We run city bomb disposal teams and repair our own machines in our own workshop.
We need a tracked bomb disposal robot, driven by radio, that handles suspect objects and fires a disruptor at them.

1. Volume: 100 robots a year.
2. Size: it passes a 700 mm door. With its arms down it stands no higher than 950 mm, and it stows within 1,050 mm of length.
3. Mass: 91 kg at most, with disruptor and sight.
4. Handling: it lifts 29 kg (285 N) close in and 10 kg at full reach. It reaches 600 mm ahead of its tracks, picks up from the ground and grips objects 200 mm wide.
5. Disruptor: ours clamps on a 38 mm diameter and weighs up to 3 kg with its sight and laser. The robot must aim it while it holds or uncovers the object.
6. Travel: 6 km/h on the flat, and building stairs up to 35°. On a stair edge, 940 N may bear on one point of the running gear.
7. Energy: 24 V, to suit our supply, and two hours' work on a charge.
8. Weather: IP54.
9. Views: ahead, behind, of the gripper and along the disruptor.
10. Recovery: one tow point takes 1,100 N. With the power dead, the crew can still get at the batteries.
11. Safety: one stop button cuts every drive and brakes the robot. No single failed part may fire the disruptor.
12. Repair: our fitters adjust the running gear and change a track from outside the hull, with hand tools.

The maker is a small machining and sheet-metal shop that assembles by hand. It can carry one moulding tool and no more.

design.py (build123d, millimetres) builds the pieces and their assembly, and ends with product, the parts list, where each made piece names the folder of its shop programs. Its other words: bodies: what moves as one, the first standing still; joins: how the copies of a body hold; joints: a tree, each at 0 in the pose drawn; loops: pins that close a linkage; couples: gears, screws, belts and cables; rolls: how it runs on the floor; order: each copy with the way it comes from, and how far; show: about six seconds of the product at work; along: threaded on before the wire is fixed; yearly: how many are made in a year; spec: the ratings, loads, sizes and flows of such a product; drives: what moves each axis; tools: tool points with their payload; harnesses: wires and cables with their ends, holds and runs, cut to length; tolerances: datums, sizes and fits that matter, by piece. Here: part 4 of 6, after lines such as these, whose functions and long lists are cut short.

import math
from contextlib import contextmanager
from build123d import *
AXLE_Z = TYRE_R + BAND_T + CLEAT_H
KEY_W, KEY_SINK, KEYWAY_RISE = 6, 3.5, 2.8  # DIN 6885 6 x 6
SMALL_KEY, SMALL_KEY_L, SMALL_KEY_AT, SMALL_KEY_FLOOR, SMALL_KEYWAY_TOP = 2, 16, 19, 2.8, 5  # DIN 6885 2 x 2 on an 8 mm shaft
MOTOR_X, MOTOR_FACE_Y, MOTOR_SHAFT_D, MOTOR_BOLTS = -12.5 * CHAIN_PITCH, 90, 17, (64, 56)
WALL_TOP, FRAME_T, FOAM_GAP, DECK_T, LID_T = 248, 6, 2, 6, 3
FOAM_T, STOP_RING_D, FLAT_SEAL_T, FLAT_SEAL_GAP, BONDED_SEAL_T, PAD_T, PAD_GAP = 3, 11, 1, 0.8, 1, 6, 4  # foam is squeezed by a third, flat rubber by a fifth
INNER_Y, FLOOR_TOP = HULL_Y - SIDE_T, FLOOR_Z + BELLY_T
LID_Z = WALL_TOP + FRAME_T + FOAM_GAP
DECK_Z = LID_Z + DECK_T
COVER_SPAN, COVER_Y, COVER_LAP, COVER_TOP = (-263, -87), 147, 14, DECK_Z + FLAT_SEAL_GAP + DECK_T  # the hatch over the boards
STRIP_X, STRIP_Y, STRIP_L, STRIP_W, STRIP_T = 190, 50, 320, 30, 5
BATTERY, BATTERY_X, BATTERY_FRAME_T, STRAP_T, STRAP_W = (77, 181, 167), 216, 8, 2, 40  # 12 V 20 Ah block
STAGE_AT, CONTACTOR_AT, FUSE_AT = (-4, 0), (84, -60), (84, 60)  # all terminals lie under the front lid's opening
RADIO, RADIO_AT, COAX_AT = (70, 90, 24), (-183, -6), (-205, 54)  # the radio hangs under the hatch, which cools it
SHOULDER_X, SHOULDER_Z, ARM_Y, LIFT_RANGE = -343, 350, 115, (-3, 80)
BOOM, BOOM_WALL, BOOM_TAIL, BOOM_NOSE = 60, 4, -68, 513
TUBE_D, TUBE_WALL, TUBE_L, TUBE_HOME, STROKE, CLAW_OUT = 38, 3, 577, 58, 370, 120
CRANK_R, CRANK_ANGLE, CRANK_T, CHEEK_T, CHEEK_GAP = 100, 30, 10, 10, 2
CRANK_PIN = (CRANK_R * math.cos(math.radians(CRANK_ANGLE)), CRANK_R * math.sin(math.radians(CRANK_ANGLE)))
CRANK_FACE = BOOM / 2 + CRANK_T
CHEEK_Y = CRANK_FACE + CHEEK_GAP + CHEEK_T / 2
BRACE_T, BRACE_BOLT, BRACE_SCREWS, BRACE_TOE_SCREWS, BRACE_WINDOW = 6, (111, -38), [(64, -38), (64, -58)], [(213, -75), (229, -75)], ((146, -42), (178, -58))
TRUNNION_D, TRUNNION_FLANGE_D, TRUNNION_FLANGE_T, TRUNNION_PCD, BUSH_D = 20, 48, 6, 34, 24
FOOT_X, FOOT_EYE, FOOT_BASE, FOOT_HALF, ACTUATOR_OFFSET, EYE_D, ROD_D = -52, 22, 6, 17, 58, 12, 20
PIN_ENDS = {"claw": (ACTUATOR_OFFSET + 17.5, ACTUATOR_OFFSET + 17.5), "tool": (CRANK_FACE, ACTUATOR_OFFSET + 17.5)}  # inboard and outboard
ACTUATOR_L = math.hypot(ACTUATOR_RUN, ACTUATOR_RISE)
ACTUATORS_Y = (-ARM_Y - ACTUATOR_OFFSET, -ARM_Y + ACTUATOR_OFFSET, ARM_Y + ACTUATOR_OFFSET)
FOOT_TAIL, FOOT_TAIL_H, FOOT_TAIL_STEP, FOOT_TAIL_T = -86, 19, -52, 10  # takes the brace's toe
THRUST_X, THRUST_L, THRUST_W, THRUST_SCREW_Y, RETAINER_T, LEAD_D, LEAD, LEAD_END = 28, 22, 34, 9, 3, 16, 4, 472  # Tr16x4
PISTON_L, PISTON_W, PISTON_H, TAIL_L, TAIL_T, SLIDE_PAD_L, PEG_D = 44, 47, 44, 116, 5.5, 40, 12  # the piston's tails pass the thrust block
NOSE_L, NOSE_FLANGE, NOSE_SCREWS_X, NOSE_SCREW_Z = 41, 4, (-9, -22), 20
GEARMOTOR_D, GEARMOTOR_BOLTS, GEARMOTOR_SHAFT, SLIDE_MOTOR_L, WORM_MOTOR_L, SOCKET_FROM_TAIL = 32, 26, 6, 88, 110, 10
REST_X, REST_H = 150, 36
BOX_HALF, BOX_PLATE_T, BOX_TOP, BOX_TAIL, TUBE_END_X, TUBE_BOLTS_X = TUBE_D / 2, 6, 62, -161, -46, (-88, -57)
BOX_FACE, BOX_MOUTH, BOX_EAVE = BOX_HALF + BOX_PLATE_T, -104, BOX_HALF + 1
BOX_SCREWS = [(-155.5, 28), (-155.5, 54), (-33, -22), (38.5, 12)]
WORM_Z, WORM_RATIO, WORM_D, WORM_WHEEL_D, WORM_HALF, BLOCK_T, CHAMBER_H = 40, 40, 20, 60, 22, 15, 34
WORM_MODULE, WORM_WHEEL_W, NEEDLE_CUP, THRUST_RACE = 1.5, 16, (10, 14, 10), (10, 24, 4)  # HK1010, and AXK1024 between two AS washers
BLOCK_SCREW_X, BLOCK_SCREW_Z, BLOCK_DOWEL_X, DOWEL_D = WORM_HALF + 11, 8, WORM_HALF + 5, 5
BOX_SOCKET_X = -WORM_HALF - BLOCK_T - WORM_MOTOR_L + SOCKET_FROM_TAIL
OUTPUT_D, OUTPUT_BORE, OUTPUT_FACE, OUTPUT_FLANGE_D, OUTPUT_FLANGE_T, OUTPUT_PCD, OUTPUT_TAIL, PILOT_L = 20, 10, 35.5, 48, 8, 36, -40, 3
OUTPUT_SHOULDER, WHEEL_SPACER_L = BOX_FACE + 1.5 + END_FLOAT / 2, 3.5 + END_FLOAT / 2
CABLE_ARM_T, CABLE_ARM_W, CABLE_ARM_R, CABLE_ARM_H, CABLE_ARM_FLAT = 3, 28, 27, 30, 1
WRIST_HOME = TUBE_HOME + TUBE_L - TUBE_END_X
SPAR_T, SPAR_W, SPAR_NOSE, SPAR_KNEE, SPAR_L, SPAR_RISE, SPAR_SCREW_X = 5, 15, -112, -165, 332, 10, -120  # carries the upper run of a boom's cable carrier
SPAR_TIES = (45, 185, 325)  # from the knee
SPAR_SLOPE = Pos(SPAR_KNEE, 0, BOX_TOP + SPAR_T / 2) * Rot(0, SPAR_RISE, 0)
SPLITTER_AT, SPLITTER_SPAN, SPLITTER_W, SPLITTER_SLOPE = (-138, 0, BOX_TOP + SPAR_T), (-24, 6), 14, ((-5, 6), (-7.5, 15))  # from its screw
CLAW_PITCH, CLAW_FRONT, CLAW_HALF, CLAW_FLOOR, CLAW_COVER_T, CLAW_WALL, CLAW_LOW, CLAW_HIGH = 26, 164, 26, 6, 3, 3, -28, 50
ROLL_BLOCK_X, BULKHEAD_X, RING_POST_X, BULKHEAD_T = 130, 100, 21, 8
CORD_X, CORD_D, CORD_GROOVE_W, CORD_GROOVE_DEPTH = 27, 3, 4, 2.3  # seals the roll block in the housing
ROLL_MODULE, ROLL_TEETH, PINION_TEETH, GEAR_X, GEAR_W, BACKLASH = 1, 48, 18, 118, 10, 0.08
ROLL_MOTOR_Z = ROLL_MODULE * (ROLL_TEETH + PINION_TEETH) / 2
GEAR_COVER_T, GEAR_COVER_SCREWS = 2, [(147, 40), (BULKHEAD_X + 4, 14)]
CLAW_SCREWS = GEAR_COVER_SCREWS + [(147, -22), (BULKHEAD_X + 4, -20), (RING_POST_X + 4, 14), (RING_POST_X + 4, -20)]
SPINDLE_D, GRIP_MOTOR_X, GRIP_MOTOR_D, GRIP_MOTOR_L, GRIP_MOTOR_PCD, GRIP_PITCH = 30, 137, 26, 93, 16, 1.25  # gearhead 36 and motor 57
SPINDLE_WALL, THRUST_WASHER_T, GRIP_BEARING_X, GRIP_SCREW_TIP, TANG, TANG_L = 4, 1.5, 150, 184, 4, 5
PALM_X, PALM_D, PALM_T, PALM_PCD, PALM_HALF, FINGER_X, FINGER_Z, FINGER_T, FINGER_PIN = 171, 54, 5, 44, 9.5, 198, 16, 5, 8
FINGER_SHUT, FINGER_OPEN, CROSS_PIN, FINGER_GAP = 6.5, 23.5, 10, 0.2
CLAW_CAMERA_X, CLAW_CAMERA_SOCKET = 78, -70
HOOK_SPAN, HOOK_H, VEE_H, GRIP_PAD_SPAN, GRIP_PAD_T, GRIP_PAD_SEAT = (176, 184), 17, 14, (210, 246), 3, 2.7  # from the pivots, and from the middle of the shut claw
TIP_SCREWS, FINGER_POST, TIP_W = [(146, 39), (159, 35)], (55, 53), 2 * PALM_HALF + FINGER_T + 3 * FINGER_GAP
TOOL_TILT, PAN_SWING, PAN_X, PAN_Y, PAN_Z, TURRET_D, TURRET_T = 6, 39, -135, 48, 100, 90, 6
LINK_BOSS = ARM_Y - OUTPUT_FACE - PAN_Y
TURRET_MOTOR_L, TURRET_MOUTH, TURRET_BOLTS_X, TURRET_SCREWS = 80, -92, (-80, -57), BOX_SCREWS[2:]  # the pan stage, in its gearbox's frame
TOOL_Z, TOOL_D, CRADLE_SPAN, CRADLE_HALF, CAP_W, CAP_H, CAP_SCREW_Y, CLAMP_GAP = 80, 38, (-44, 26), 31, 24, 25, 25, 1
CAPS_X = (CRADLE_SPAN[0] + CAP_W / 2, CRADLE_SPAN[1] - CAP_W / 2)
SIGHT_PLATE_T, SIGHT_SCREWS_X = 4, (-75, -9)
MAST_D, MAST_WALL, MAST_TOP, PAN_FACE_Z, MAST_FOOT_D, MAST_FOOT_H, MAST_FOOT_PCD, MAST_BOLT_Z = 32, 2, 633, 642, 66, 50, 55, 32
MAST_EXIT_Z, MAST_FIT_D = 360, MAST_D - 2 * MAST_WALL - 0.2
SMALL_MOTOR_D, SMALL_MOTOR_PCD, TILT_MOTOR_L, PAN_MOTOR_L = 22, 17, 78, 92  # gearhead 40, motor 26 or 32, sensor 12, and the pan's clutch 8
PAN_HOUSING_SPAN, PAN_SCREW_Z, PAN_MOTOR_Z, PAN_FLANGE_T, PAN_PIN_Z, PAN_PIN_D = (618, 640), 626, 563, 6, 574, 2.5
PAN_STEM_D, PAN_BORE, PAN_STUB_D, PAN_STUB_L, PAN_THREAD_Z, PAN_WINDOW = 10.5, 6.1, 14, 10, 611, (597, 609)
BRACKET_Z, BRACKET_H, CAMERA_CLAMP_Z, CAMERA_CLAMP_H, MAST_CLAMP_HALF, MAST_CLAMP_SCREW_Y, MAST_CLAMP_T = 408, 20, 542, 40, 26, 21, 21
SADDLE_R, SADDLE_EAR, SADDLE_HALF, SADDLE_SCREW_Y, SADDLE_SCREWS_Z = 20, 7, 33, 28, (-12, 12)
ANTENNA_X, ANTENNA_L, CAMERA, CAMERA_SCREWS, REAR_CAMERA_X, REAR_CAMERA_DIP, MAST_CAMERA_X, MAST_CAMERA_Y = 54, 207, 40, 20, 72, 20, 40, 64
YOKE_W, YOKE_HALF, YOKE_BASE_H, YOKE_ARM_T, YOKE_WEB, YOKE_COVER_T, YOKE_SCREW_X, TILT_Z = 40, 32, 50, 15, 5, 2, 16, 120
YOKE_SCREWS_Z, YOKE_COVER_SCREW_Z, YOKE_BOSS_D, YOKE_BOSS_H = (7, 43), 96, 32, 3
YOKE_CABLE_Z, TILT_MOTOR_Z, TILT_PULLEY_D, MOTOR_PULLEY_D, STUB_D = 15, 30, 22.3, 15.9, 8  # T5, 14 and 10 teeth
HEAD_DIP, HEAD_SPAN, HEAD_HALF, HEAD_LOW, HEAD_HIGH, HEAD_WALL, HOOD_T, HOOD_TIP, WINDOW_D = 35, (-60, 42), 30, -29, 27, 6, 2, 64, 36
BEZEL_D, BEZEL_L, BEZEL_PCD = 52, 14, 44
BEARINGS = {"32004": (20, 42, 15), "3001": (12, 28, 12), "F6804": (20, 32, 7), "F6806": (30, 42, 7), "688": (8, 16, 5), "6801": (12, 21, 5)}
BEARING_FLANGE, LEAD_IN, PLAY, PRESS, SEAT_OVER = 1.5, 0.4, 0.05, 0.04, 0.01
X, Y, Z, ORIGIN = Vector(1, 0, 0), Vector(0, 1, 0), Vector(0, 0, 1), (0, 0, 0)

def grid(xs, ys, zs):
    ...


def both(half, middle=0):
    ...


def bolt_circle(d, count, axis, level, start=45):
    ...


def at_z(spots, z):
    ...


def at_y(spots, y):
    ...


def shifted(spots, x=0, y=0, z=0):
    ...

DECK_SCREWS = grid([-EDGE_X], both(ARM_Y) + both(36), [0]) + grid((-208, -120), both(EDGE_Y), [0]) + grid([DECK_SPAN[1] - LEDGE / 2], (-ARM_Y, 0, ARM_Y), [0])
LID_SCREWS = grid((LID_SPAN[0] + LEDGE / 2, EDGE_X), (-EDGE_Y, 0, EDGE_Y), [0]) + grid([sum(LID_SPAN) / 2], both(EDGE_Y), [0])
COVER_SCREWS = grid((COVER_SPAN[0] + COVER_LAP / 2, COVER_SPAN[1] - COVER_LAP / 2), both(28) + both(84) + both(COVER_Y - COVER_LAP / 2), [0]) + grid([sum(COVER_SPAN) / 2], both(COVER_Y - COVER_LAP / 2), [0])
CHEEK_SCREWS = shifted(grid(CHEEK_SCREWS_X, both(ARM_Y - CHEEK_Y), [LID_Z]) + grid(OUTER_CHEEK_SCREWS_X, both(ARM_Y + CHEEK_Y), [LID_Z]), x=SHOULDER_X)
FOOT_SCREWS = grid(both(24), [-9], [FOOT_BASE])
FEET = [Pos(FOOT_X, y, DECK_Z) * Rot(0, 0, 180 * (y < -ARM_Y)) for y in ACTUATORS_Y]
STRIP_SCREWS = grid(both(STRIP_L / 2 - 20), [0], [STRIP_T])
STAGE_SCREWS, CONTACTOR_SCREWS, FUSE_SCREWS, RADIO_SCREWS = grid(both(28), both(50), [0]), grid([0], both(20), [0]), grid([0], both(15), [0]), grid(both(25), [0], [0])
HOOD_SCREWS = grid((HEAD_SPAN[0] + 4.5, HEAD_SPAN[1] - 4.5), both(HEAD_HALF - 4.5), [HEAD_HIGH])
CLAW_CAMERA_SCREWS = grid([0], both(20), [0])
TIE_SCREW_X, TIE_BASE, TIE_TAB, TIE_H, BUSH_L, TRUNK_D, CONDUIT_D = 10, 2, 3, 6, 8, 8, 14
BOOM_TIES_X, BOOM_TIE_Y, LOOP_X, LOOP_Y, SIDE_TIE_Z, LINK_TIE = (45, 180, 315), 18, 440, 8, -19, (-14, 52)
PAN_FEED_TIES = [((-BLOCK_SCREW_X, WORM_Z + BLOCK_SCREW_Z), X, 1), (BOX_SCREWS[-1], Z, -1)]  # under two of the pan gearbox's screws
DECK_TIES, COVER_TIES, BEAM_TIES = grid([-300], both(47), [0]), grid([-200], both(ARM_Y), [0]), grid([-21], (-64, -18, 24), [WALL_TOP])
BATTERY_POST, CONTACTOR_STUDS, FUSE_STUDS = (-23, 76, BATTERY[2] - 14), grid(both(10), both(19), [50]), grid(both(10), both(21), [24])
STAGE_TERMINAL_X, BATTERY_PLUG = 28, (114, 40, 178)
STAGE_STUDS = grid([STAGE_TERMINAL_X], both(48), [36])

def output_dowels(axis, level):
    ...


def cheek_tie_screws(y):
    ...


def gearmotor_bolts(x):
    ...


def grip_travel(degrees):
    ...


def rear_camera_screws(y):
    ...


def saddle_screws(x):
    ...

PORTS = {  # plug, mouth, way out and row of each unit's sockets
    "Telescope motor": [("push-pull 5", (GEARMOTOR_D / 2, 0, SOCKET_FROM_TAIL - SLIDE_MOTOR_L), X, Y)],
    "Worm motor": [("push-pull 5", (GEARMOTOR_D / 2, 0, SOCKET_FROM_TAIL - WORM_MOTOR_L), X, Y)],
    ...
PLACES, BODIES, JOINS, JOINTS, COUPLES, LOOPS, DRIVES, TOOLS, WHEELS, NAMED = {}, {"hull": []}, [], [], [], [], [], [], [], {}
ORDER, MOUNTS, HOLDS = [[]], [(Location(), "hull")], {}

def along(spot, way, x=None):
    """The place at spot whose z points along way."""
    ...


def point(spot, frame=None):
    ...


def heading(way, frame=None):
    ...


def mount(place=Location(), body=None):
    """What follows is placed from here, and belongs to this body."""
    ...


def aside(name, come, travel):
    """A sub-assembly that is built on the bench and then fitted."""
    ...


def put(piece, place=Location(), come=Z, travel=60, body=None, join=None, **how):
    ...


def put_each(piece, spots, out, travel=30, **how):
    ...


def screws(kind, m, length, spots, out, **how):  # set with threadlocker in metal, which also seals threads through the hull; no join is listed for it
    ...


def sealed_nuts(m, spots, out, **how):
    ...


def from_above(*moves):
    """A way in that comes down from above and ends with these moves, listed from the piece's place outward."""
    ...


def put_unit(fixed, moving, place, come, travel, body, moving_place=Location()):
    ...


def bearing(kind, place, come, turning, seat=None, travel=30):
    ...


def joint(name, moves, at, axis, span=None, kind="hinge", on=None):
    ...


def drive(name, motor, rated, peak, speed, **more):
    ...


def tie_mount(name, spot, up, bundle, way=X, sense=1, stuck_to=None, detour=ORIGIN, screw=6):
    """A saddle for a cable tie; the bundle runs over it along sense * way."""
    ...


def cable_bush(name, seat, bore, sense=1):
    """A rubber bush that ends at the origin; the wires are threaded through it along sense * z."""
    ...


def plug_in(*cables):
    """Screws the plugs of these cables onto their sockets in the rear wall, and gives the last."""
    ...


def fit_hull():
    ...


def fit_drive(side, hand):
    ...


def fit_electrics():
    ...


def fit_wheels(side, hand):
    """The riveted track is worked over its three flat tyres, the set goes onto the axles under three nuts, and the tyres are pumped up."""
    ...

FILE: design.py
def close_hull():
    for piece, spots in (("Lid gasket", LID_SCREWS), ("Deck gasket", DECK_SCREWS)):
        seal = put(piece, Pos(0, 0, LID_Z - (FOAM_GAP + FOAM_T) / 2))
        JOINS.extend([ring, seal, "press"] for ring in put_each("Stop ring", at_z(spots, LID_Z - FOAM_GAP), Z))  # the gasket's holes are 0.4 tight on them
    with aside("arm deck", Z, 60):
        put("Arm deck", Pos(0, 0, LID_Z))
        for arm, y in zip(("claw", "tool"), both(ARM_Y)):
            with mount(Pos(SHOULDER_X, y, DECK_Z)), aside(f"{arm} fork", Z, 60):
                put("Cheek tie")
                for hand in (-1, 1):
                    put("Outer cheek" if hand * y > 0 else "Cheek", Pos(0, hand * CHEEK_Y, SHOULDER_Z - DECK_Z), Y * hand)
                    screws("Button", 5, 20, cheek_tie_screws(hand * (CHEEK_Y + CHEEK_T / 2)), Y * hand)
        screws("Countersunk", 6, 20, CHEEK_SCREWS, -Z)
        for foot, piece in zip(FEET, ("Right brace foot", "Actuator foot", "Left brace foot")):
            with mount(foot):
                put(piece)
                screws("Button", 6, 12, FOOT_SCREWS, Z)
        for arm, spot in zip(("claw", "tool"), at_z(DECK_TIES, DECK_Z)):
            tie_mount(f"{arm} deck 1", spot, Z, 6)
    screws("Button", 6, 16, at_z(DECK_SCREWS, DECK_Z), Z)
    for _, hand in SIDES:
        with mount(Pos(SHOULDER_X, hand * (ARM_Y + CHEEK_Y + (CHEEK_T + BRACE_T) / 2), SHOULDER_Z)):
            face = hand * BRACE_T / 2
            put("Shoulder brace", travel=140)
            screws("Button", 8, 16, at_y([BRACE_BOLT], face), Y * hand)
            screws("Button", 5, 16, at_y(BRACE_SCREWS, face) + at_y(BRACE_TOE_SCREWS, face + hand * FOOT_TAIL_T), Y * hand)
    put("Hatch gasket", Pos(0, 0, DECK_Z))
    with aside("board hatch", Z, 60):
        put("Board hatch", Pos(0, 0, COVER_TOP - DECK_T))
        for arm, spot in zip(("claw", "tool"), at_z(COVER_TIES, COVER_TOP)):
            tie_mount(f"{arm} deck 2", spot, Z, 6)
        put("Radio", Pos(*RADIO_AT, COVER_TOP - DECK_T) * Rot(180, 0, 0), -Z)
        screws("Sealing", 5, 16, shifted(RADIO_SCREWS, *RADIO_AT, COVER_TOP), Z)
        put("Coax bulkhead", Pos(*COAX_AT, COVER_TOP))
    screws("Button", 5, 12, at_z(COVER_SCREWS, COVER_TOP), Z)
    with aside("front lid", Z, 60):
        put("Front lid", Pos(0, 0, LID_Z))
        for y in both(STRIP_Y):
            with mount(Pos(STRIP_X, y, LID_Z + LID_T)):
                put("Deck strip")
                screws("Button", 5, 16, STRIP_SCREWS, Z)
                sealed_nuts(5, at_z(STRIP_SCREWS, -LID_T), -Z)
        put_each("Boom rest", grid([REST_X], both(ARM_Y), [LID_Z + LID_T]), Z)
        sealed_nuts(6, grid([REST_X], both(ARM_Y), [LID_Z]), -Z)
    screws("Button", 5, 12, at_z(LID_SCREWS, LID_Z + LID_T), Z)


def build_telescope(arm, outer, out):
    boom, slide, screw = f"{arm} boom", f"{arm} slide", f"{arm} lead screw"
    with aside(f"{arm} boom weldment", Z, 10):  # TIG
        box = put(f"{arm.title()} boom")
        cranks = [put("Crank", Pos(0, hand * (BOOM + CRANK_T) / 2, 0), Y * hand, join=(box, "weld")) for hand in (-1, 1)]
    for hand, crank in zip((-1, 1), cranks):
        put("Shoulder bush", along((0, hand * CRANK_FACE, 0), Y * hand), Y * hand, join=(crank, "press"))
    seat = THRUST_X + THRUST_L
    with aside(f"{arm} screw drive", -X, 560):
        block = put("Thrust block", Pos(THRUST_X, 0, 0))
        bearing("3001", along((seat - BEARINGS["3001"][2], 0, 0), X), X, screw, block)
        put("Bearing retainer", Pos(seat, 0, 0), X)
        spindle = put("Lead screw", along(ORIGIN, X), X, body=screw)
        put("Shaft nut M12", along((seat - BEARINGS["3001"][2], 0, 0), -X), -X, body=screw)
        motor = put_unit("Telescope motor", "Telescope motor shaft", along((THRUST_X, 0, 0), X), -X, 40, screw)
        screws("Cap", 3, 30, gearmotor_bolts(seat + RETAINER_T), X)
    screws("Button", 5, 12, grid([THRUST_X + THRUST_L / 2], both(THRUST_SCREW_Y), [-BOOM / 2]), -Z)
    put("Plug grommet", along((THRUST_X - SLIDE_MOTOR_L + SOCKET_FROM_TAIL, 0, BOOM / 2), -Z), join=(box, "press"))
    put("Tail cap", Pos(BOOM_TAIL, 0, 0), -X, join=(box, "press"))
    with mount(Pos(TUBE_HOME + out, 0, 0), slide), aside(f"{arm} tube", X, 600):
        put("Slide tube")
        nut = put("Lead nut", along(ORIGIN, X), -X)
        piston = put("Piston", come=-X)
        for hand in (-1, 1):
            screws("Button", 5, 12, [(PISTON_L / 2, 0, hand * PISTON_H / 2)], Z * hand)
            put("Slide pad", Pos(SLIDE_PAD_L / 2 - TAIL_L, 0, 0) * Rot(90 - 90 * hand, 0, 0), Y * hand, 20, join=(piston, "press"))
    put("Nose guide", Pos(BOOM_NOSE, 0, 0), X, 320)
    for hand in (-1, 1):
        screws("Button", 4, 12, grid([BOOM_NOSE + x for x in NOSE_SCREWS_X], [hand * BOOM / 2], both(NOSE_SCREW_Z)), Y * hand)
    for k, x in enumerate(BOOM_TIES_X, 1):
        tie_mount(f"{arm} boom {k}", (x, outer * BOOM_TIE_Y, BOOM / 2), Z, TRUNK_D)
    tie_mount(f"{arm} boom side", (LOOP_X, outer * BOOM / 2, SIDE_TIE_Z), Y * outer, TRUNK_D)
    tie_mount(f"{arm} loop foot", (LOOP_X, -outer * LOOP_Y, BOOM / 2), Z, CONDUIT_D, sense=-1)
    joint(f"{arm} telescope", slide, (BOOM_NOSE, 0, 0), X, (-out, STROKE - out), "slide", boom)
    joint(screw, screw, (seat, 0, 0), X)
    COUPLES.append({"follows": screw, "drive": f"{arm} telescope", "ratio": -360 / LEAD, "between": [spindle, nut], "unit": True})
    drive(f"{arm} telescope", motor, 900, 1350, 15)  # the guides' friction takes 330 N at full reach and load


def build_gearbox(name, output, hand, span, angle, dowel=14, ties=(), kind="Gearbox", gearmotor="Worm motor", frame_screws=BOX_SCREWS):
    """The flange, whose two dowels are so long, points to hand * y; the motor's socket and the cable arm are on the other side."""
    out, worm_body, upright = Y * hand, f"{name} worm", kind == "Turret"
    plate = lambda side: Pos(0, BOX_HALF if side > 0 else -BOX_FACE, 0)
    on_worm = lambda x: along((x, 0, WORM_Z), X, -out)
    on_shaft = lambda y, way=out: Rot(0, angle, 0) * along((0, hand * y, 0), way, X)
    ring_y = OUTPUT_SHOULDER - BEARINGS["F6804"][2]
    plates = [put(f"{kind} plate", plate(hand))]
    bearing("F6804", on_shaft(ring_y), out, output, upright and plates[0])
    with mount(body=output):
        with aside(f"{name} output", out, 80):
            shaft = put("Output shaft", on_shaft(0))
            with mount(on_shaft(OUTPUT_FACE - OUTPUT_FLANGE_T)):
                JOINS.extend([pin, shaft, "press"] for pin in put_each(f"Dowel {DOWEL_D}x{dowel}", output_dowels("z", 0), Z))
        put("Wheel spacer", on_shaft(ring_y, -out), -out, 70)
        put("Key 6x6x32", on_shaft(0) * Pos(OUTPUT_D / 2 - KEY_SINK, 0, 0), X.rotate(Axis.Y, angle))
        wheel = put("Worm wheel", on_shaft(0), -out, 70)
        put("Wheel spacer", on_shaft(-ring_y), -out)
    with aside(f"{name} worm shaft", Z, 60):  # is lowered into the wheel's throat
        blocks = [put("Worm block", Pos(-WORM_HALF, 0, WORM_Z) * Rot(0, 0, 180))]
        put("Needle bearing", on_worm(-WORM_HALF - NEEDLE_CUP[2]), X, 30, join=(blocks[0], "press"))
        motor = put_unit(gearmotor, f"{gearmotor} shaft", on_worm(-WORM_HALF - BLOCK_T), -X, 40, worm_body)
        screws("Cap", 3, 20, shifted(gearmotor_bolts(-WORM_HALF), z=WORM_Z), X)
        put("Thrust bearing", on_worm(-WORM_HALF), X, 30)
        worm = put("Worm", on_worm(0), X, body=worm_body)
        put("Thrust bearing", on_worm(WORM_HALF - THRUST_RACE[2]), X, 30)
        with aside(f"{name} front block", X, 40):
            blocks.append(put("Worm block", Pos(WORM_HALF, 0, WORM_Z)))
            put("Needle bearing", on_worm(WORM_HALF), -X, 30, join=(blocks[1], "press"))
    put(f"{kind} frame", come=-out)  # greased inside, with flange sealant under both plates; neither is drawn
    plates.append(put(f"{kind} plate", plate(-hand), -out))
    bearing("F6804", on_shaft(-ring_y, -out), -out, output, upright and plates[1])
    put("Wheel spacer", on_shaft(-OUTPUT_SHOULDER, -out), -out, body=output)
    tied = at_y([spot for spot, _, _ in ties], -hand * BOX_FACE)
    for side in (-1, 1):
        pins = put_each(f"Dowel {DOWEL_D}x14", grid(both(BLOCK_DOWEL_X), [side * (BOX_FACE - 14)], [WORM_Z]), Y * side)
        JOINS.extend([pin, block, "press"] for pin, block in zip(pins, blocks))
        spots = at_y(frame_screws, side * BOX_FACE) + grid(both(BLOCK_SCREW_X), [side * BOX_FACE], both(BLOCK_SCREW_Z, WORM_Z))
        screws("Button", 4, 12, [spot for spot in spots if spot not in tied], Y * side)
    for k, (spot, (_, way, sense)) in enumerate(zip(tied, ties), 1):
        tie_mount(f"{name} feed {k}", Vector(spot) - way * TIE_SCREW_X, -out, 7, way, sense, screw=16)
    if not upright:
        put("Blanking plug", along((BOX_SOCKET_X, hand * BOX_FACE, WORM_Z), out), out, join=(plates[0], "press"))
        put("Plug grommet", along((BOX_SOCKET_X, -hand * BOX_FACE, WORM_Z), out), -out, join=(plates[1], "press"))
    with mount(on_shaft(OUTPUT_FACE + PILOT_L), output):
        cable_bush(f"{name} bush", shaft, OUTPUT_BORE)
    with mount(on_shaft(-OUTPUT_SHOULDER - WHEEL_SPACER_L, -out) * Rot(0, 0, -90), output):
        arm = put("Cable arm")
        put("Shaft nut M20", Pos(0, 0, CABLE_ARM_T))
        with mount(along((CABLE_ARM_R + BUSH_L / 2, 0, CABLE_ARM_H), X)):
            cable_bush(f"{name} arm", arm, OUTPUT_BORE, -1)
    with mount(on_shaft(OUTPUT_TAIL - 1, -out), output):
        cable_bush(f"{name} tail", shaft, OUTPUT_BORE, -1)
    joint(name, output, ORIGIN, -Y, span)
    joint(worm_body, worm_body, (0, 0, WORM_Z), X)
    COUPLES.append({"follows": worm_body, "drive": name, "ratio": WORM_RATIO, "between": [worm, wheel], "unit": True})
    drive(name, motor, 50, 70, 6 if upright else 10)


def bolt_gearbox(bolts_x=TUBE_BOLTS_X, top="Button"):
    for side, kind in ((-1, top), (1, "Button")):
        screws(kind, 8, 20, grid(bolts_x, [side * BOX_FACE], [0]), Y * side)

def fit_boom(arm, hand, out, actuators, pitch, span):
    boom, lift = f"{arm} boom", f"{arm} shoulder"
    with mount(Pos(SHOULDER_X, hand * ARM_Y, SHOULDER_Z)):
        joint(lift, boom, ORIGIN, -Y, LIFT_RANGE)
        with mount(body=boom), aside(boom, Z, 120):
            build_telescope(arm, hand, out)
        for side in (-1, 1):
            face = CHEEK_Y + CHEEK_T / 2
            put("Trunnion", along((0, side * face, 0), Y * side, X * -side), Y * side, 30)
            screws("Button", 5, 16, bolt_circle(TRUNNION_PCD, 3, "y", side * (face + TRUNNION_FLANGE_T), 90), Y * side)
    for k, y in enumerate(actuators):
        case, ram, side = f"{arm} actuator {k + 1}", f"{arm} ram {k + 1}", 1 if y > hand * ARM_Y else -1
        base, eye = Vector(FOOT_X, y, DECK_Z + FOOT_EYE), Vector(SHOULDER_X + CRANK_PIN[0], y, SHOULDER_Z + CRANK_PIN[1])
        axis = (eye - base).normalized()
        with mount(body=case):
            unit = put_unit("Lift actuator", "Lift actuator rod", along(base, Y.cross(axis), axis), Z, 120, ram, Pos(ACTUATOR_L, 0, 0))
        put("Shoulder screw 12x25", along(base + Y * side * FOOT_HALF, Y * side), Y * side, 45)
        joint(case, case, base, Y, (-5, 4))
        joint(ram, ram, eye, axis, (-5, 130), "slide", case)
        LOOPS.append({"between": [ram, boom], "at": point(eye), "axis": [0, 1, 0]})
        if k == 0:
            drive(lift, unit, 170 * len(actuators), 210 * len(actuators), 5)  # on the shortest lever, 69 mm
    with mount(Pos(eye.X, hand * ARM_Y, eye.Z), boom):
        put(f"{arm.title()} crank pin", along((0, -hand * PIN_ENDS[arm][0], 0), Y * hand), Y * hand, 160)
        for way, reach in zip((Y * -hand, Y * hand), PIN_ENDS[arm]):
            put_each("Pin washer", [way * reach], way)
            screws("Button", 6, 10, [way * (reach + 1.6)], way)
    with mount(wrist_place(hand, out), f"{arm} slide"):
        put("Tube plug", Pos(TUBE_END_X, 0, 0), X, 70)
        with aside(f"{pitch[0]} gearbox", X, 130):
            build_gearbox(*pitch[:2], -hand, span, *pitch[2:])
        bolt_gearbox()
        spar = put("Carrier spar", travel=20)
        screws("Button", 4, 10, [(SPAR_SCREW_X, 0, BOX_TOP + SPAR_T)], Z)
        NAMED[f"{arm} splitter"] = put("Cable splitter", Pos(*SPLITTER_AT), travel=20)
        screws("Button", 4, 12, shifted([SPLITTER_AT], z=TIE_TAB), Z)
        with mount(SPAR_SLOPE):
            for k, reach in enumerate(reversed(SPAR_TIES), 1):
                HOLDS[f"{arm} spar {k}"] = {"tie": spar, "at": point((-reach, 0, (SPAR_T + CONDUIT_D) / 2)), "along": heading(X)}


def wrist_place(hand, out):
    return Pos(SHOULDER_X + WRIST_HOME + out, hand * ARM_Y, SHOULDER_Z)


CLAW = wrist_place(-1, CLAW_OUT) * Pos(0, OUTPUT_FACE + CLAW_FLOOR + CLAW_HALF, 0) * Rot(0, CLAW_PITCH, 0)
CARRIER = wrist_place(1, 0) * Pos(0, PAN_Y - ARM_Y, 0) * Rot(0, -TOOL_TILT, 0)
PAN_BOX = CARRIER * Plane((PAN_X, 0, PAN_Z), x_dir=-X, z_dir=-Y).location
TURRET = CARRIER * Pos(PAN_X, 0, PAN_Z + OUTPUT_FACE)
YOKE = Pos(SHOULDER_X, 0, PAN_FACE_Z)
HEAD = YOKE * Pos(0, 0, TILT_Z) * Rot(0, HEAD_DIP, 0)
ROLL_MOTOR_SCREWS, GRIP_MOTOR_SCREWS, SMALL_MOTOR_SCREWS = bolt_circle(GEARMOTOR_BOLTS, 4, "z", 0), bolt_circle(GRIP_MOTOR_PCD, 4, "z", 0), grid([0], both(SMALL_MOTOR_PCD / 2), [0])


def build_claw_works():
    on_axis = lambda x, z=0: along((x, 0, z), X)
    block = put("Roll block", Pos(ROLL_BLOCK_X, 0, 0))
    for z, way in ((CLAW_LOW, -Z), (CLAW_HIGH, Z)):
        put("Seal cord", along(Vector(ROLL_BLOCK_X + CORD_X, -CLAW_HALF, z) - way * (CORD_GROOVE_DEPTH + 0.1) / 2, Y), way, 15, join=(block, "glue"))
    put("Spindle spacer", on_axis(ROLL_BLOCK_X + BEARINGS["F6806"][2]), X, body="palm")
    rings = [bearing("F6806", along(X * x - way * BEARINGS["F6806"][2], way), way, "palm")[1] for x, way in ((ROLL_BLOCK_X, -X), (CLAW_FRONT, X))]
    with mount(body="palm"):
        spindle = put("Spindle", come=X)
        JOINS.extend([ring, spindle, "press"] for ring in rings)
        gear = put("Roll gear", on_axis(GEAR_X) * Rot(0, 0, 180 / ROLL_TEETH), -X, join=(spindle, "press"))
        grip = put_unit("Grip motor", "Grip motor shaft", on_axis(GRIP_MOTOR_X), -X, 80, "grip screw")
        screws("Countersunk", 3, 8, bolt_circle(GRIP_MOTOR_PCD, 4, "x", GRIP_MOTOR_X + SPINDLE_WALL), X)
    with aside("roll motor", -X, 90):
        put("Motor bulkhead", Pos(BULKHEAD_X, 0, 0))
        roll = put_unit("Roll motor", "Roll motor shaft", on_axis(BULKHEAD_X, ROLL_MOTOR_Z), -X, 40, "roll pinion")
        screws("Cap", 3, 12, shifted(bolt_circle(GEARMOTOR_BOLTS, 4, "x", BULKHEAD_X + BULKHEAD_T), z=ROLL_MOTOR_Z), X)
        with mount(body="roll pinion"):
            put("Key 2x2x16", on_axis(BULKHEAD_X + SMALL_KEY_AT, ROLL_MOTOR_Z + SMALL_KEY_FLOOR))
            pinion = put("Roll pinion", on_axis(GEAR_X, ROLL_MOTOR_Z), X)
            screws("Set", 3, 4, [(GEAR_X - 4, 0, ROLL_MOTOR_Z - 8)], -Z)
    with aside("slip ring", -X, 50):  # its leads are soldered to the motor before the cup is pushed on
        put("Slip ring post", Pos(RING_POST_X, 0, 0))
        rotor = put_unit("Slip ring", "Slip ring rotor", on_axis(RING_POST_X), -X, 30, "palm")[1]
        screws("Cap", 3, 8, grid([RING_POST_X - 2.5], both(10), [0]), -X)
        cup = put("Rotor cup", on_axis(GRIP_MOTOR_X - GRIP_MOTOR_L), X, body="palm", join=(rotor, "press"))
    JOINS.append([cup, grip[0], "press"])
    joint("claw roll", "palm", (CLAW_FRONT, 0, 0), X)
    joint("roll pinion", "roll pinion", (BULKHEAD_X, 0, ROLL_MOTOR_Z), X)
    COUPLES.append({"follows": "roll pinion", "drive": "claw roll", "ratio": -ROLL_TEETH / PINION_TEETH, "between": [pinion, gear]})
    drive("claw roll", roll, 15, 22, 42)
    drive("grip", grip, 6000, 7000, 1.1)  # 5.2 Nm on the screw, and 200 N on each pad


def build_fingers():
    pivot, outer = (FINGER_X, 0, 0), PALM_HALF + FINGER_T + 2 * FINGER_GAP
    fingers = {finger: Pos(*pivot) * Rot(angle, 0, 0) * Pos(0, 0, FINGER_Z) for finger, angle in (("upper finger", 0), ("lower finger", 180))}
    plates = {"inner": (PALM_HALF + FINGER_GAP, 1), "outer": (-outer - FINGER_T, -1)}
    put("Thrust washer", along((GRIP_MOTOR_X + SPINDLE_WALL, 0, 0), X), X)
    screw = put("Grip screw", come=X, body="grip screw")
    put("Thrust bearing", along((GRIP_BEARING_X, 0, 0), X), X)
    put("Thrust sleeve", along((GRIP_BEARING_X + THRUST_RACE[2], 0, 0), X), X)
    rod = put("Push rod", Pos(*pivot), X, body="push rod")
    put("Palm", Pos(PALM_X, 0, 0), X)
    screws("Button", 4, 10, bolt_circle(PALM_PCD, 4, "x", PALM_X + PALM_T), X)
    joint("grip", "push rod", pivot, X, (-round(grip_travel(FINGER_SHUT), 1), round(grip_travel(FINGER_OPEN), 2)), "slide")
    joint("grip screw", "grip screw", (GRIP_MOTOR_X, 0, 0), X)
    COUPLES.append({"follows": "grip screw", "drive": "grip", "ratio": -360 / GRIP_PITCH, "between": [screw, rod]})
    for finger, place in fingers.items():
        with mount(place):
            put("Finger spacer", along((0, -PALM_HALF - FINGER_GAP, 0), -Y), -Y)
            with mount(body=finger), aside(finger, Z, 60):
                tip = put("Finger tip", Pos(0, -outer, 0))
                put("Grip pad", Rot(0, -FINGER_SHUT, 0) * Pos(0, TIP_W / 2 - outer, GRIP_PAD_SEAT - FINGER_Z), -Z, 15, join=(tip, "glue"))
                put("Finger post", along(at_y([FINGER_POST], -outer)[0], Y))
                for y, side in plates.values():
                    put("Finger plate", Pos(0, y, 0), Y * side)
                    screws("Button", 4, 12, at_y([*TIP_SCREWS, FINGER_POST], y + FINGER_T * (side > 0)), Y * side)
            put("Shoulder screw 8x35", along((0, outer, 0), Y), Y)
            put("Lock nut M6", along((0, outer - 35, 0), -Y), -Y)
            joint(finger, finger, ORIGIN, -Y, (-FINGER_SHUT, FINGER_OPEN + 0.5))
    for plate, (y, side) in plates.items():
        for finger, place in fingers.items():
            die, pin = f"{finger} {plate} die", (0, y + FINGER_T / 2, -FINGER_Z)
            with mount(place, finger):
                put("Die block", Pos(0, y, -FINGER_Z), Y * side, 30, die)
                joint(die, die, pin, -Z, (-0.2, 1.6), "slide")
                LOOPS.append({"between": [die, "push rod"], "at": point(pin), "axis": heading(Y)})
    with mount(Pos(*pivot), "push rod"):
        put("Cross pin", along((0, 20, 0), Y), Y)
        put("Washer M8", along((0, -20, 0), -Y), -Y)
        put("Lock nut M8", along((0, -21.6, 0), -Y), -Y)


def fit_claw():
    with mount(CLAW, "claw"):
        with aside("claw", Y, 40):
            put("Claw housing")
            with aside("claw works", Y, 80):
                build_claw_works()
            screws("Button", 4, 12, at_y(CLAW_SCREWS, -CLAW_HALF - CLAW_FLOOR), -Y)
            with mount(Pos(CLAW_CAMERA_X, 0, CLAW_LOW - CLAW_WALL)):
                put("Claw camera", come=-Z)
                screws("Button", 3, 6, at_z(CLAW_CAMERA_SCREWS, -3), -Z)
            with mount(body="palm"):
                build_fingers()
        screws("Button", 5, 12, bolt_circle(OUTPUT_PCD, 4, "y", -CLAW_HALF), Y)
        NAMED["claw end"] = plug_in("claw lift", "claw trunk")
        put("Claw cover", Pos(0, CLAW_HALF, 0), Y, 30)  # on flange sealant, which is not drawn
        screws("Button", 4, 10, at_y(CLAW_SCREWS[len(GEAR_COVER_SCREWS):], CLAW_HALF + CLAW_COVER_T), Y)
        put("Gear cover", Pos(0, CLAW_HALF + CLAW_COVER_T, 0), Y, 30)
        screws("Button", 4, 12, at_y(GEAR_COVER_SCREWS, CLAW_HALF + CLAW_COVER_T + GEAR_COVER_T), Y)


def fit_carrier():
    with mount(CARRIER, "carrier"):
        with aside("carrier", -Y, 20):
            put("Carrier link")
            tie_mount("carrier link", (LINK_TIE[0], PLAY - BOX_HALF, LINK_TIE[1]), -Y, 7, Z)
            with mount(CARRIER.inverse() * PAN_BOX):
                with aside("tool pan gearbox", X, 130):
                    build_gearbox("tool pan", "turret", -1, both(PAN_SWING), 0, 18, PAN_FEED_TIES, "Turret", "Turret motor", TURRET_SCREWS)
                bolt_gearbox(TURRET_BOLTS_X, "Cap")  # the head nearer the turret stops its lugs
        screws("Cap", 5, 40, bolt_circle(OUTPUT_PCD, 4, "y", LINK_BOSS - 32), -Y, path=from_above(Y * -110))
    with mount(TURRET, "turret"):
        put("Turret disc")
        cradle = put("Cradle")
        screws("Cap", 5, 50, bolt_circle(OUTPUT_PCD, 4, "z", 42), Z)
        put("Aiming laser", Pos(CRADLE_SPAN[0], 0, 0), -X)
        screws("Button", 4, 12, grid([CRADLE_SPAN[0] - 3], both(12), [14]), -X)
        breech = put_unit("Disruptor body", "Disruptor barrel", Pos(0, 0, TOOL_Z), Z, 60, "turret")[0]
        for x in CAPS_X:
            put("Tool clamp", Pos(x, 0, TOOL_Z), join=(breech, "clamp"))
        with mount(Pos(0, 0, TOOL_Z + CAP_H)):
            with aside("sight", Z, 40):
                put("Sight plate")
                put("Sighting camera", Pos(0, 0, SIGHT_PLATE_T))
                screws("Button", 5, 10, grid(SIGHT_SCREWS_X, [0], [0]), -Z)
            screws("Cap", 6, 40, grid(CAPS_X, both(CAP_SCREW_Y), [SIGHT_PLATE_T]), Z)
        NAMED["tool end"] = plug_in("firing", "tool lift", "tool trunk")
        TOOLS.append({"on": cradle, "at": point((0, 0, TOOL_Z)), "payload_kg": 3})


def build_head():
    put("Yoke base")
    with mount(YOKE.inverse() * HEAD, "camera head"), aside("camera head", Z, 60):
        housing = put("Camera housing")
        stubs = [put(piece, along((0, hand * HEAD_HALF, 0), Y * hand), Y * hand, join=(housing, "press")) for piece, hand in (("Tilt stub", 1), ("Cable stub", -1))]
        put("Cable sleeve", along((0, HEAD_WALL - HEAD_HALF, 0), -Y), -Y, 20, join=(stubs[1], "press"))
        put("Camera window", along((HEAD_SPAN[1] - 3, 0, 0), X), X, join=(housing, "glue"))
        put("Lens bezel", along((HEAD_SPAN[1], 0, 0), X), X)
        screws("Button", 3, 20, bolt_circle(BEZEL_PCD, 4, "x", HEAD_SPAN[1] + BEZEL_L), X)
        put("Zoom camera", travel=80)
        screws("Countersunk", 3, 8, grid((-35, 5), [0], [HEAD_LOW]), -Z)
    for stub, angle in zip(stubs, (0, 180)):
        with mount(Rot(0, 0, angle) * Pos(0, YOKE_HALF, 0)):
            with aside(f"yoke arm {angle // 180 + 1}", Y, 90):
                arm = put("Yoke wiring arm" if angle else "Yoke arm")
                ring = bearing("688", along((0, 0, TILT_Z), Y), Y, "camera head", arm)[1]
                if not angle:
                    motor = put_unit("Tilt motor", "Tilt motor shaft", along((0, 0, TILT_MOTOR_Z), Y), -Y, 30, "tilt pulley")
                    screws("Cap", 2, 10, grid(both(SMALL_MOTOR_PCD / 2), [YOKE_WEB], [TILT_MOTOR_Z]), Y)
            JOINS.append([ring, stub, "press"])
            screws("Cap", 3, 16, grid(both(YOKE_SCREW_X), [YOKE_ARM_T - 4], YOKE_SCREWS_Z[1:]), Y)
    belt_y = YOKE_HALF + YOKE_WEB + 2.5
    small = put("Motor pulley", along((0, belt_y, TILT_MOTOR_Z), Y), Y, body="tilt pulley", join=(motor[1], "glue"))  # retaining compound
    large = put("Tilt pulley", YOKE.inverse() * HEAD * along((0, belt_y, 0), Y), Y, body="camera head", join=(stubs[0], "glue"))
    belt = put("Tilt belt", Pos(0, belt_y + 0.6, TILT_MOTOR_Z), Y)
    joint("camera tilt", "camera head", (0, 0, TILT_Z), -Y, (HEAD_DIP - 45, HEAD_DIP + 90))
    joint("tilt pulley", "tilt pulley", (0, YOKE_HALF, TILT_MOTOR_Z), -Y)
    COUPLES.append({"follows": "tilt pulley", "drive": "camera tilt", "between": [small, large], "belt": belt})
    drive("camera tilt", motor, 1.2, 2, 30)


def build_pan_drive():
    (low, high), width = PAN_HOUSING_SPAN, BEARINGS["6801"][2]
    put("Pan housing")
    put("Pan spacer", Pos(0, 0, low + width), body="yoke")
    for z, way in ((low, -Z), (high - width, Z)):
        bearing("6801", Pos(0, 0, z), way, "yoke")
    with mount(body="yoke"):
        spindle = put("Pan spindle", travel=100)
        put("Shaft nut M12", along((0, 0, low), -Z), -Z)
        with mount(Pos(0, 0, PAN_FACE_Z + PAN_STUB_L)):
            cable_bush("mast bush", spindle, 6)
    with aside("pan motor", -Z, 30):
        put("Pan motor flange", Pos(0, 0, PAN_MOTOR_Z))
        motor = put_unit("Pan motor", "Pan motor shaft", Pos(0, 0, PAN_MOTOR_Z), -Z, 30, "yoke")
        screws("Cap", 2, 10, bolt_circle(SMALL_MOTOR_PCD, 4, "z", PAN_MOTOR_Z + PAN_FLANGE_T), Z)
    put("Dowel 2.5x10", along((0, -5, PAN_PIN_Z), Y), Y, 20, "yoke", (spindle, "press"))
    joint("camera pan", "yoke", (0, 0, MAST_TOP), Z, (-180, 180))
    drive("camera pan", motor, 1.5, 3, 45)


def fit_mast():
    with mount(Pos(SHOULDER_X, 0, 0)):
        put("Mast foot", Pos(0, 0, DECK_Z), Z, 200)
        screws("Button", 5, 12, bolt_circle(MAST_FOOT_PCD, 4, "z", DECK_Z + 6), Z)
        with aside("mast", Z, 200):
            mast = put("Mast", Pos(0, 0, DECK_Z))
            put("Mast grommet", along((-MAST_D / 2, 0, MAST_EXIT_Z), X), -X, 15, join=(mast, "press"))
            clamps = (("Rear camera bracket", "Antenna bracket", BRACKET_Z, Pos(REAR_CAMERA_X, 0, 0) * Rot(0, REAR_CAMERA_DIP, 0), rear_camera_screws(MAST_CLAMP_HALF), Y,
                       ("Cap", 4, 30, grid([MAST_CLAMP_T], both(MAST_CLAMP_SCREW_Y), [0]))),
                      ("Mast camera bracket", "Mast clamp", CAMERA_CLAMP_Z, Pos(MAST_CAMERA_X, MAST_CAMERA_Y, 0) * Rot(0, 0, 180), grid(both(CAMERA_SCREWS / 2, MAST_CAMERA_X), [MAST_CAMERA_Y - CAMERA / 2 - 6], [0]), -Y,
                       ("Button", 4, 16, saddle_screws(SADDLE_EAR))))
            for back, front, z, camera, bolts, out, clamp_screws in clamps:
                with mount(Pos(0, 0, z)):
                    with mount(Rot(0, 0, 180)), aside(back.lower(), X, 40):
                        put(back, join=(mast, "clamp"))
                        put("Drive camera", camera, -out)
                        screws("Button", 4, 12, bolts, out)
                    put(front, come=X, join=(mast, "clamp"))
                    screws(*clamp_screws, X)
            put("Antenna", Pos(ANTENNA_X, 0, BRACKET_Z + BRACKET_H / 2), Z, 40)
        screws("Cap", 6, 45, [(22, 0, DECK_Z + MAST_BOLT_Z)], X)
        with aside("pan and tilt head", Z, 200):  # is wired on the bench, and lowered into the mast after its cable
            build_pan_drive()
            with mount(Pos(0, 0, PAN_FACE_Z), "yoke"):
                with aside("yoke", Z, 30):
                    build_head()
                NAMED["head"] = screws("Set", 4, 12, [(6.5 + 12, 0, 5)], X)[0]
        for hand in (-1, 1):
            screws("Button", 4, 6, [(0, hand * MAST_D / 2, PAN_SCREW_Z)], Y * hand)
            screws("Button", 3, 8, [(0, hand * MAST_D / 2, PAN_MOTOR_Z + PAN_FLANGE_T / 2)], Y * hand)
    with mount(YOKE, "yoke"):
        NAMED["yoke"] = plug_in("mast")
        for angle in (0, 180):
            with mount(Rot(0, 0, angle) * Pos(0, YOKE_HALF + YOKE_ARM_T, 0)):
                put("Yoke cover", come=Y)  # on flange sealant, like the yoke's arms; it is not drawn
                for length, z in ((25, YOKE_SCREWS_Z[0]), (10, YOKE_COVER_SCREW_Z)):
                    screws("Button", 3, length, grid(both(YOKE_SCREW_X), [YOKE_COVER_T], [z]), Y)
    with mount(HEAD, "camera head"):
        put("Camera hood", Pos(0, 0, HEAD_HIGH))  # on flange sealant, which is not drawn
        screws("Button", 3, 8, at_z(HOOD_SCREWS, HEAD_HIGH + HOOD_T), Z)


SIDES = (("right", -1), ("left", 1))
fit_hull()
for side_and_hand in SIDES:
    fit_drive(*side_and_hand)
fit_electrics()
close_hull()
fit_boom("claw", -1, CLAW_OUT, ACTUATORS_Y[:2], ("wrist pitch", "claw", CLAW_PITCH + 180), (CLAW_PITCH - 100, CLAW_PITCH + 160))
fit_claw()
TOOLS.append({"on": "Palm-1", "at": point((FINGER_X + 120, 0, 0), CLAW), "payload_kg": 10})
fit_boom("tool", 1, 0, ACTUATORS_Y[2:], ("tool tilt", "carrier", -TOOL_TILT), (-70, 20))
next(j for j in JOINTS if j["name"] == "tool tilt")["after"] = {"tool telescope": 100}  # the folded carrier clears the boom's nose first
fit_carrier()
fit_mast()
for side_and_hand in SIDES:
    fit_wheels(*side_and_hand)


# ---------------------------------------------------------------- Wiring
# 24 V from two 12 V blocks in series goes through an SB50 plug to a three-way fuse block:
#   70 A -> contactor pole 1 -> drive stage (2 x 50 A peak) -> both drive motors
#   10 A -> contactor pole 2 -> VM of the control board -> 12 bridges, each limited to its motor's peak -> three lift actuators and nine small motors, through the lift and trunk cables
#    5 A -> power board -> key switch -> KEY -> 5 V 0.5 A for the processor and, through 0.5 A, SENSOR for eleven position sensors;
#        12 V 5 A, of which 2.75 A are drawn, for the radio, through 1 A for the head lamps and, through 2 A, AUX for six cameras, laser and intercom;
#        and, ahead of the key, the socket for a 3 A lead-acid charger
# KEY -> stop button -> RUN feeds the contactor's coil and both brakes, which the processor switches on their low sides: key, button or watchdog stops all drives.
# RUN -> arming switch -> the processor's arming relay -> 10 ohms -> the firing relay, which only the radio's own output works -> 2 A through the disruptor, by a screened pair with its own plugs.
#        At rest the firing relay shorts the pair and parts it from the supply. The processor closes the arming relay only for the shot, on the console's changing code, and only while the pan encoder reads the tool within 40 degrees of dead ahead.
# Each boom's trunk ends in a moulded splitter on its wrist, where its cores go on, net for net, in one cable to each motor and camera.
# The processor reads the grip's current, and stops its self-locking screw at the force that the operator has chosen.
# The processor keeps the claw boom's two actuators in step by both potentiometers, and stops both if their currents part or a bridge reports a fault.
# It bars the poses in which the arms would touch, and stops the tracks when the control board's tilt sensor reads 15 degrees nose up with the booms drawn in.
def motor_nets(axis):
    return [f"{axis}_A", f"{axis}_B", "SENSOR", f"{axis}_POS", "GND"]


def camera_nets(camera):
    return ["AUX", "GND", f"{camera}_VIDEO", "GND"]


LASER_NETS = ["AUX", "LASER"]
BRANCHES = {
    "J3": {"telescope": motor_nets("REACH"), "wrist": motor_nets("WRIST"), "roll": motor_nets("ROLL"), "grip": motor_nets("GRIP")[:2], "camera": camera_nets("CLAW")},
    "J4": {"actuator 1": motor_nets("LIFT1"), "actuator 2": motor_nets("LIFT2")},
    "J5": {"pan": motor_nets("PAN"), "tilt": motor_nets("TILT"), "zoom": camera_nets("ZOOM") + ["ZOOM_TX"], "rear": camera_nets("REAR"), "mast": camera_nets("MAST")},
    "J6": {"actuator 3": motor_nets("LIFT3")},
    "J7": {"telescope": motor_nets("EXTEND"), "wrist": motor_nets("AIM"), "pan": motor_nets("TURRET"), "sight": camera_nets("SIGHT") + LASER_NETS},
    "J10": {"camera": camera_nets("NOSE"), "intercom": ["AUX", "GND", "SPEAKER", "MIC", "GND"], "right lamp": ["LAMP_FEED", "LAMPS"], "left lamp": ["LAMP_FEED", "LAMPS"]},
}
LINK_NETS, FIRING_NETS = ["KEY", "GND", "+12V", "GND", "COIL_ON", "BRAKE_ON", "VOLTS", "RUN"], ["SHOT_A", "SHOT_B", "GND"]
CONTROL_PINS = {"J1": LINK_NETS, "J2": ["GND", "VM"], "J8": ["STAGE_TX", "STAGE_RX", "GND"], "J9": ["+12V", "GND", "RADIO_TX", "RADIO_RX", "FIRE_ON", "SPEAKER", "MIC", "GND", "VIDEO", "GND"],
                "J12": FIRING_NETS, "J13": ["RUN", "KEYED"], **{ref: sum(ends.values(), []) for ref, ends in BRANCHES.items()}}
POWER_PINS = {"J1": ["BAT", "GND", "RUN", "COIL"], "J2": ["BAT", "KEY", "KEY", "RUN", "BAT", "GND"], "J3": ["RUN", "BRAKE", "RUN", "BRAKE"], "J4": LINK_NETS}
CONTROL_HEADERS = {"J1": (8, (30, -58)), "J3": (22, (-56, -95)), "J4": (10, (-56, -48)), "J5": (24, (-56, 0)), "J6": (6, (-56, 48)), "J7": (22, (-56, 95)), "J8": (4, (58, 42)), "J9": (12, (40, 90)),
                   "J10": (14, (58, 105)), "J13": (2, (-54, 32))}
FIRING_HEADER = (-48, 122)
POWER_HEADERS = {"J1": (4, (26, 46)), "J2": (6, (-34, -1)), "J3": (10, (-34, 38)), "J4": (8, (-34, 17))}
MOTOR_AMPS = {"REACH": 2, "EXTEND": 2, "WRIST": 1.5, "AIM": 1.5, "TURRET": 0.8, "ROLL": 0.8, "GRIP": 2.2, "LIFT1": 2.9, "LIFT2": 2.9, "LIFT3": 2.9, "PAN": 0.2, "TILT": 0.2}
RAIL_AMPS = 2.75
LIFT_CABLE, MOTOR_CABLE, SMALL_MOTOR_CABLE, TRUNK_CABLE = (5.5, "robot cable", 0.25, 0.5), (4.2, "robot cable", 0.14, 0.25), (3.3, "robot cable", 0.08, 0.14), (5.5, "screened robot cable", 0.14, 0.25)
CAMERA_CABLE, LAMP_CABLE, HEAD_CABLE = (3.5, "screened cable", 0.08), (3.5, "cable", 0.14), (1.5, "PTFE robot cable", 0.05)  # across, kind, and mm2 of signal and motor cores
COLOURS = {"A": "brown", "B": "blue", "POS": "white", "GND": "black", "+12V": "red", "AUX": "red", "FEED": "red", "SENSOR": "yellow", "KEY": "orange", "RUN": "violet", "BAT": "red"}
HARNESSES = []


def end(on, by, at, out, **more):
    return {"on": on, "by": by, "at": point(at), "out": heading(out), **{word: heading(v) if isinstance(v, Vector) else v for word, v in more.items()}}


def port(copy, k=0, **more):
    """The end that plugs into a socket of a bought unit."""
    piece, number = copy.rsplit("-", 1)
    (plug, mouth, out, row), place = PORTS[piece][k], PLACES[piece][int(number) - 1]
    return {**end(copy, plug, mouth, out, **more), "at": point(mouth, place), "out": heading(out, place), **({"row": heading(row, place)} if "JST" in plug else {})}


def header(board, ref):
    return {"board": f"{board} board-1", "ref": ref}


def breakout(at, way):
    return {"at": point(at), "along": heading(way)}


def led(*spots):
    return [point(spot) for spot in spots]


def drives_motor(net):
    axis, _, role = net.rpartition("_")
    return axis in MOTOR_AMPS and role in ("A", "B")


def load(net):
    axis, _, role = net.rpartition("_")
    return MOTOR_AMPS[axis] if drives_motor(net) else 0.25 if role in ("+12V", "AUX", "FEED", "LAMPS", "GND") else 0.02


def colour(net):
    return COLOURS.get(net.rpartition("_")[2], "grey")


def wire(net, start, finish, size, amps=None):
    return [net, start, finish, f"{size} {colour(net)}", amps or load(net)]


def cable(start, finish, nets, d, kind="cable", mm2=0.14, motor_mm2=None, first=1, last=1, amps=None):
    """Pin to pin, from the pin first at the start and the pin last at the finish. A video or microphone core is coaxial, and the GND after it is its screen."""
    cores = [[net, str(first + k), str(last + k), f"{colour(net)} {motor_mm2} mm2" if motor_mm2 and drives_motor(net) else colour(net), amps or load(net)] for k, net in enumerate(nets)]
    return {"kind": f"{len(nets)}x{mm2} {kind}", "d": d, "from": start, "to": finish, "cores": cores}


def patch_lead(start, finish, nets, d, kind, mm2, amps=None):
    """Comes made up and tested from the cable house, with each pin wired to the pin of the same number."""
    return {"kind": f"{len(nets)}x{mm2} {kind}", "d": d, "from": start, "to": finish, "amps": amps or max(map(load, nets))}


def firing_pair(start, finish, **pins):
    return {**cable(start, finish, FIRING_NETS, 2.8, **pins), "kind": "2x0.14 screened twisted robot cable"}


def fanned(start, ref, sizes):
    """One cable to each of these branches of a header; they take the pins at the start in turn."""
    cables, first = [], 1
    for branch, size in sizes.items():
        cables.append(cable(start, branch, BRANCHES[ref][branch], *size, first=first))
        first += len(BRANCHES[ref][branch])
    return cables


def covered(cover, *via):
    return {"via": list(via), "cover": cover}


def harness(name, after, ends, runs, leads, holds=None):
    stops = [stop for run in runs for stop in (run["via"] if isinstance(run, dict) else run) if isinstance(stop, str)]
    holds = {**{stop: HOLDS[stop] for stop in stops if stop in HOLDS}, **(holds or {})}
    HARNESSES.append({"name": name, "after": after, "ends": ends, "holds": holds, "runs": runs,
                      "wires": [one for one in leads if isinstance(one, list)], "cables": [one for one in leads if isinstance(one, dict)]})

def wire_supply():
    after = NAMED["batteries"]
    stud = lambda unit, at, spot, out: end(f"{unit}-1", "ring M5", shifted([spot], *at, FLOOR_TOP)[0], out, row=Z)
    fuse, pole, stage = (lambda k, out, u=unit, at=at, s=studs: stud(u, at, s[k], out) for unit, at, studs in (("Fuse block", FUSE_AT, FUSE_STUDS), ("Contactor", CONTACTOR_AT, CONTACTOR_STUDS), ("Drive stage", STAGE_AT, STAGE_STUDS)))
    post = lambda k, hand, out: end(f"Battery-{k}", "ring M5", (BATTERY_X + (3 - 2 * k) * (BATTERY_POST[0] - BATTERY[0] / 2), hand * BATTERY_POST[1], FLOOR_TOP + BATTERY_POST[2]), out, row=Z)
    terminal = lambda y, **more: end("Drive stage-1", "ferrule", (STAGE_AT[0] + STAGE_TERMINAL_X, y, FLOOR_TOP + 36), Z, **more)
    heavy = lambda net, start, finish: [net, start, finish, f"10 mm2 silicone {'black' if net in ('GND', 'MIDDLE') else 'red'}", 46]
    plug = lambda out, mate: {"by": "SB50", "at": point(BATTERY_PLUG), "out": heading(out), "row": heading(-Y), "mates": f"{mate}.plug"}
    power = lambda ref: {**header("Power", ref), "after": NAMED["boards"]}
    harness("Battery leads", after, {"plus": post(1, 1, -X), "minus": post(2, 1, Y), "plug": plug(Z, "Main feed")},
            [["plug", 72, *led((116, 50, 230), (128, 68, 236)), "plus"], ["plug", 272, *led((110, 38, 228), (100, 60, 238), (140, 108, 230), (255, 112, 228)), "minus"]],
            [heavy("BAT", "plus.1", "plug.1"), heavy("GND", "minus.1", "plug.2")])
    harness("Main feed", after, {"plug": plug(-Z, "Battery leads"), "fuse": fuse(3, X), "stage": stage(1, X)},
            [["plug", 82, *led((120, 58, 118), (122, 78, 102)), "fuse"], ["plug", 118, *led((104, 22, 128), (75, 14, 128), (50, 34, 118)), "stage"]],
            [heavy("BAT", "plug.1", "fuse.1"), heavy("GND", "plug.2", "stage.1")])
    for name, net, start, finish, way in (
            ("Battery link", "MIDDLE", post(1, -1, -Y), post(2, -1, -Y), [165, *led((178, -112, 228), (254, -112, 228))]),
            ("Fused feed", "BAT", fuse(0, -Y), pole(1, Y), [67]),
            ("Stage feed", "DRIVE", pole(0, -X), stage(0, -Y), [57, *led((34, -76, 122))])):
        harness(name, after, {"a": start, "b": finish}, [["a", *way, "b"]], [heavy(net, "a.1", "b.1")])
    harness("Arm feed", after, {"pole": pole(2, -Y), "ground": terminal(-12), "control": header("Control", "J2")},
            [["control", 110, *led((-100, -4, 230), (-60, -16, 236)), "beam 2", 205, *led((8, -22, 215), (24, -58, 172), (72, -92, 140)), "pole"], ["beam 2", 155, *led((14, -14, 220), (22, -12, 165)), "ground"]],
            [["VM", "pole.1", "control.2", "AWG16 silicone red", 9], ["GND", "ground.1", "control.1", "AWG16 silicone black", 9]])
    harness("Arm fuse link", after, {"a": fuse(2, -Y), "b": pole(3, Y)}, [["a", 70, "b"]], [["BAT", "a.1", "b.1", "AWG16 silicone red", 9]])
    harness("Logic feed", after, {"power": power("J1"), "fuse": fuse(1, -X), "coil": end("Contactor-1", "spade 4.8", (*CONTACTOR_AT, FLOOR_TOP + 50), Z, row=X, pitch=12), "ground": terminal(-3)},
            [["power", 95, *led((95, -24, 238)), "split", 110, *led((80, -24, 168), (83, -50, 170)), "coil"], ["split", 170, *led((64, 24, 170), (38, 75, 130), (48, 82, 104)), "fuse"],
             ["split", 115, *led((62, 2, 168), (30, 0, 148)), "ground"]],
            [wire("BAT", "fuse.1", "power.1", "AWG20", 3), wire("GND", "ground.1", "power.2", "AWG20", 3), wire("RUN", "power.3", "coil.1", "AWG20", 0.2), wire("COIL", "power.4", "coil.2", "AWG20", 0.2)],
            {"split": breakout((80, -6, 200), -Z)})
    motors = {side: lambda y, z, side=side, hand=hand: end(NAMED[f"{side} drive"], "lead", (MOTOR_X + 46, hand * y, AXLE_Z + z), X, row=Y, pitch=6) for side, hand in SIDES}
    for side, hand in SIDES:
        harness(f"{side.title()} motor leads", after, {"motor": motors[side](44, 20), "stage": terminal(hand * 28, row=Y, pitch=8)},
                [["motor", 130, *led((0, hand * 32, 158)), "stage"]], [wire(f"{side.upper()}_{role}", f"stage.{pin}", f"motor.{pin}", "4 mm2 silicone", 23) for pin, role in enumerate("AB", 1)])
    harness("Brakes", after, {"power": power("J3"), "right": motors["right"](80, 24), "left": motors["left"](80, 24)},
            [["power", 90, *led((24, -46, 236)), "split", 105, *led((-24, -70, 172)), "right"], ["split", 185, *led((-14, -14, 176), (-24, 60, 176)), "left"]],
            [cable("power", side, POWER_PINS["J3"][:2], 4.2, mm2=0.34, first=2 + hand, amps=0.4) for side, hand in SIDES], {"split": breakout((-4, -46, 205), -Z)})
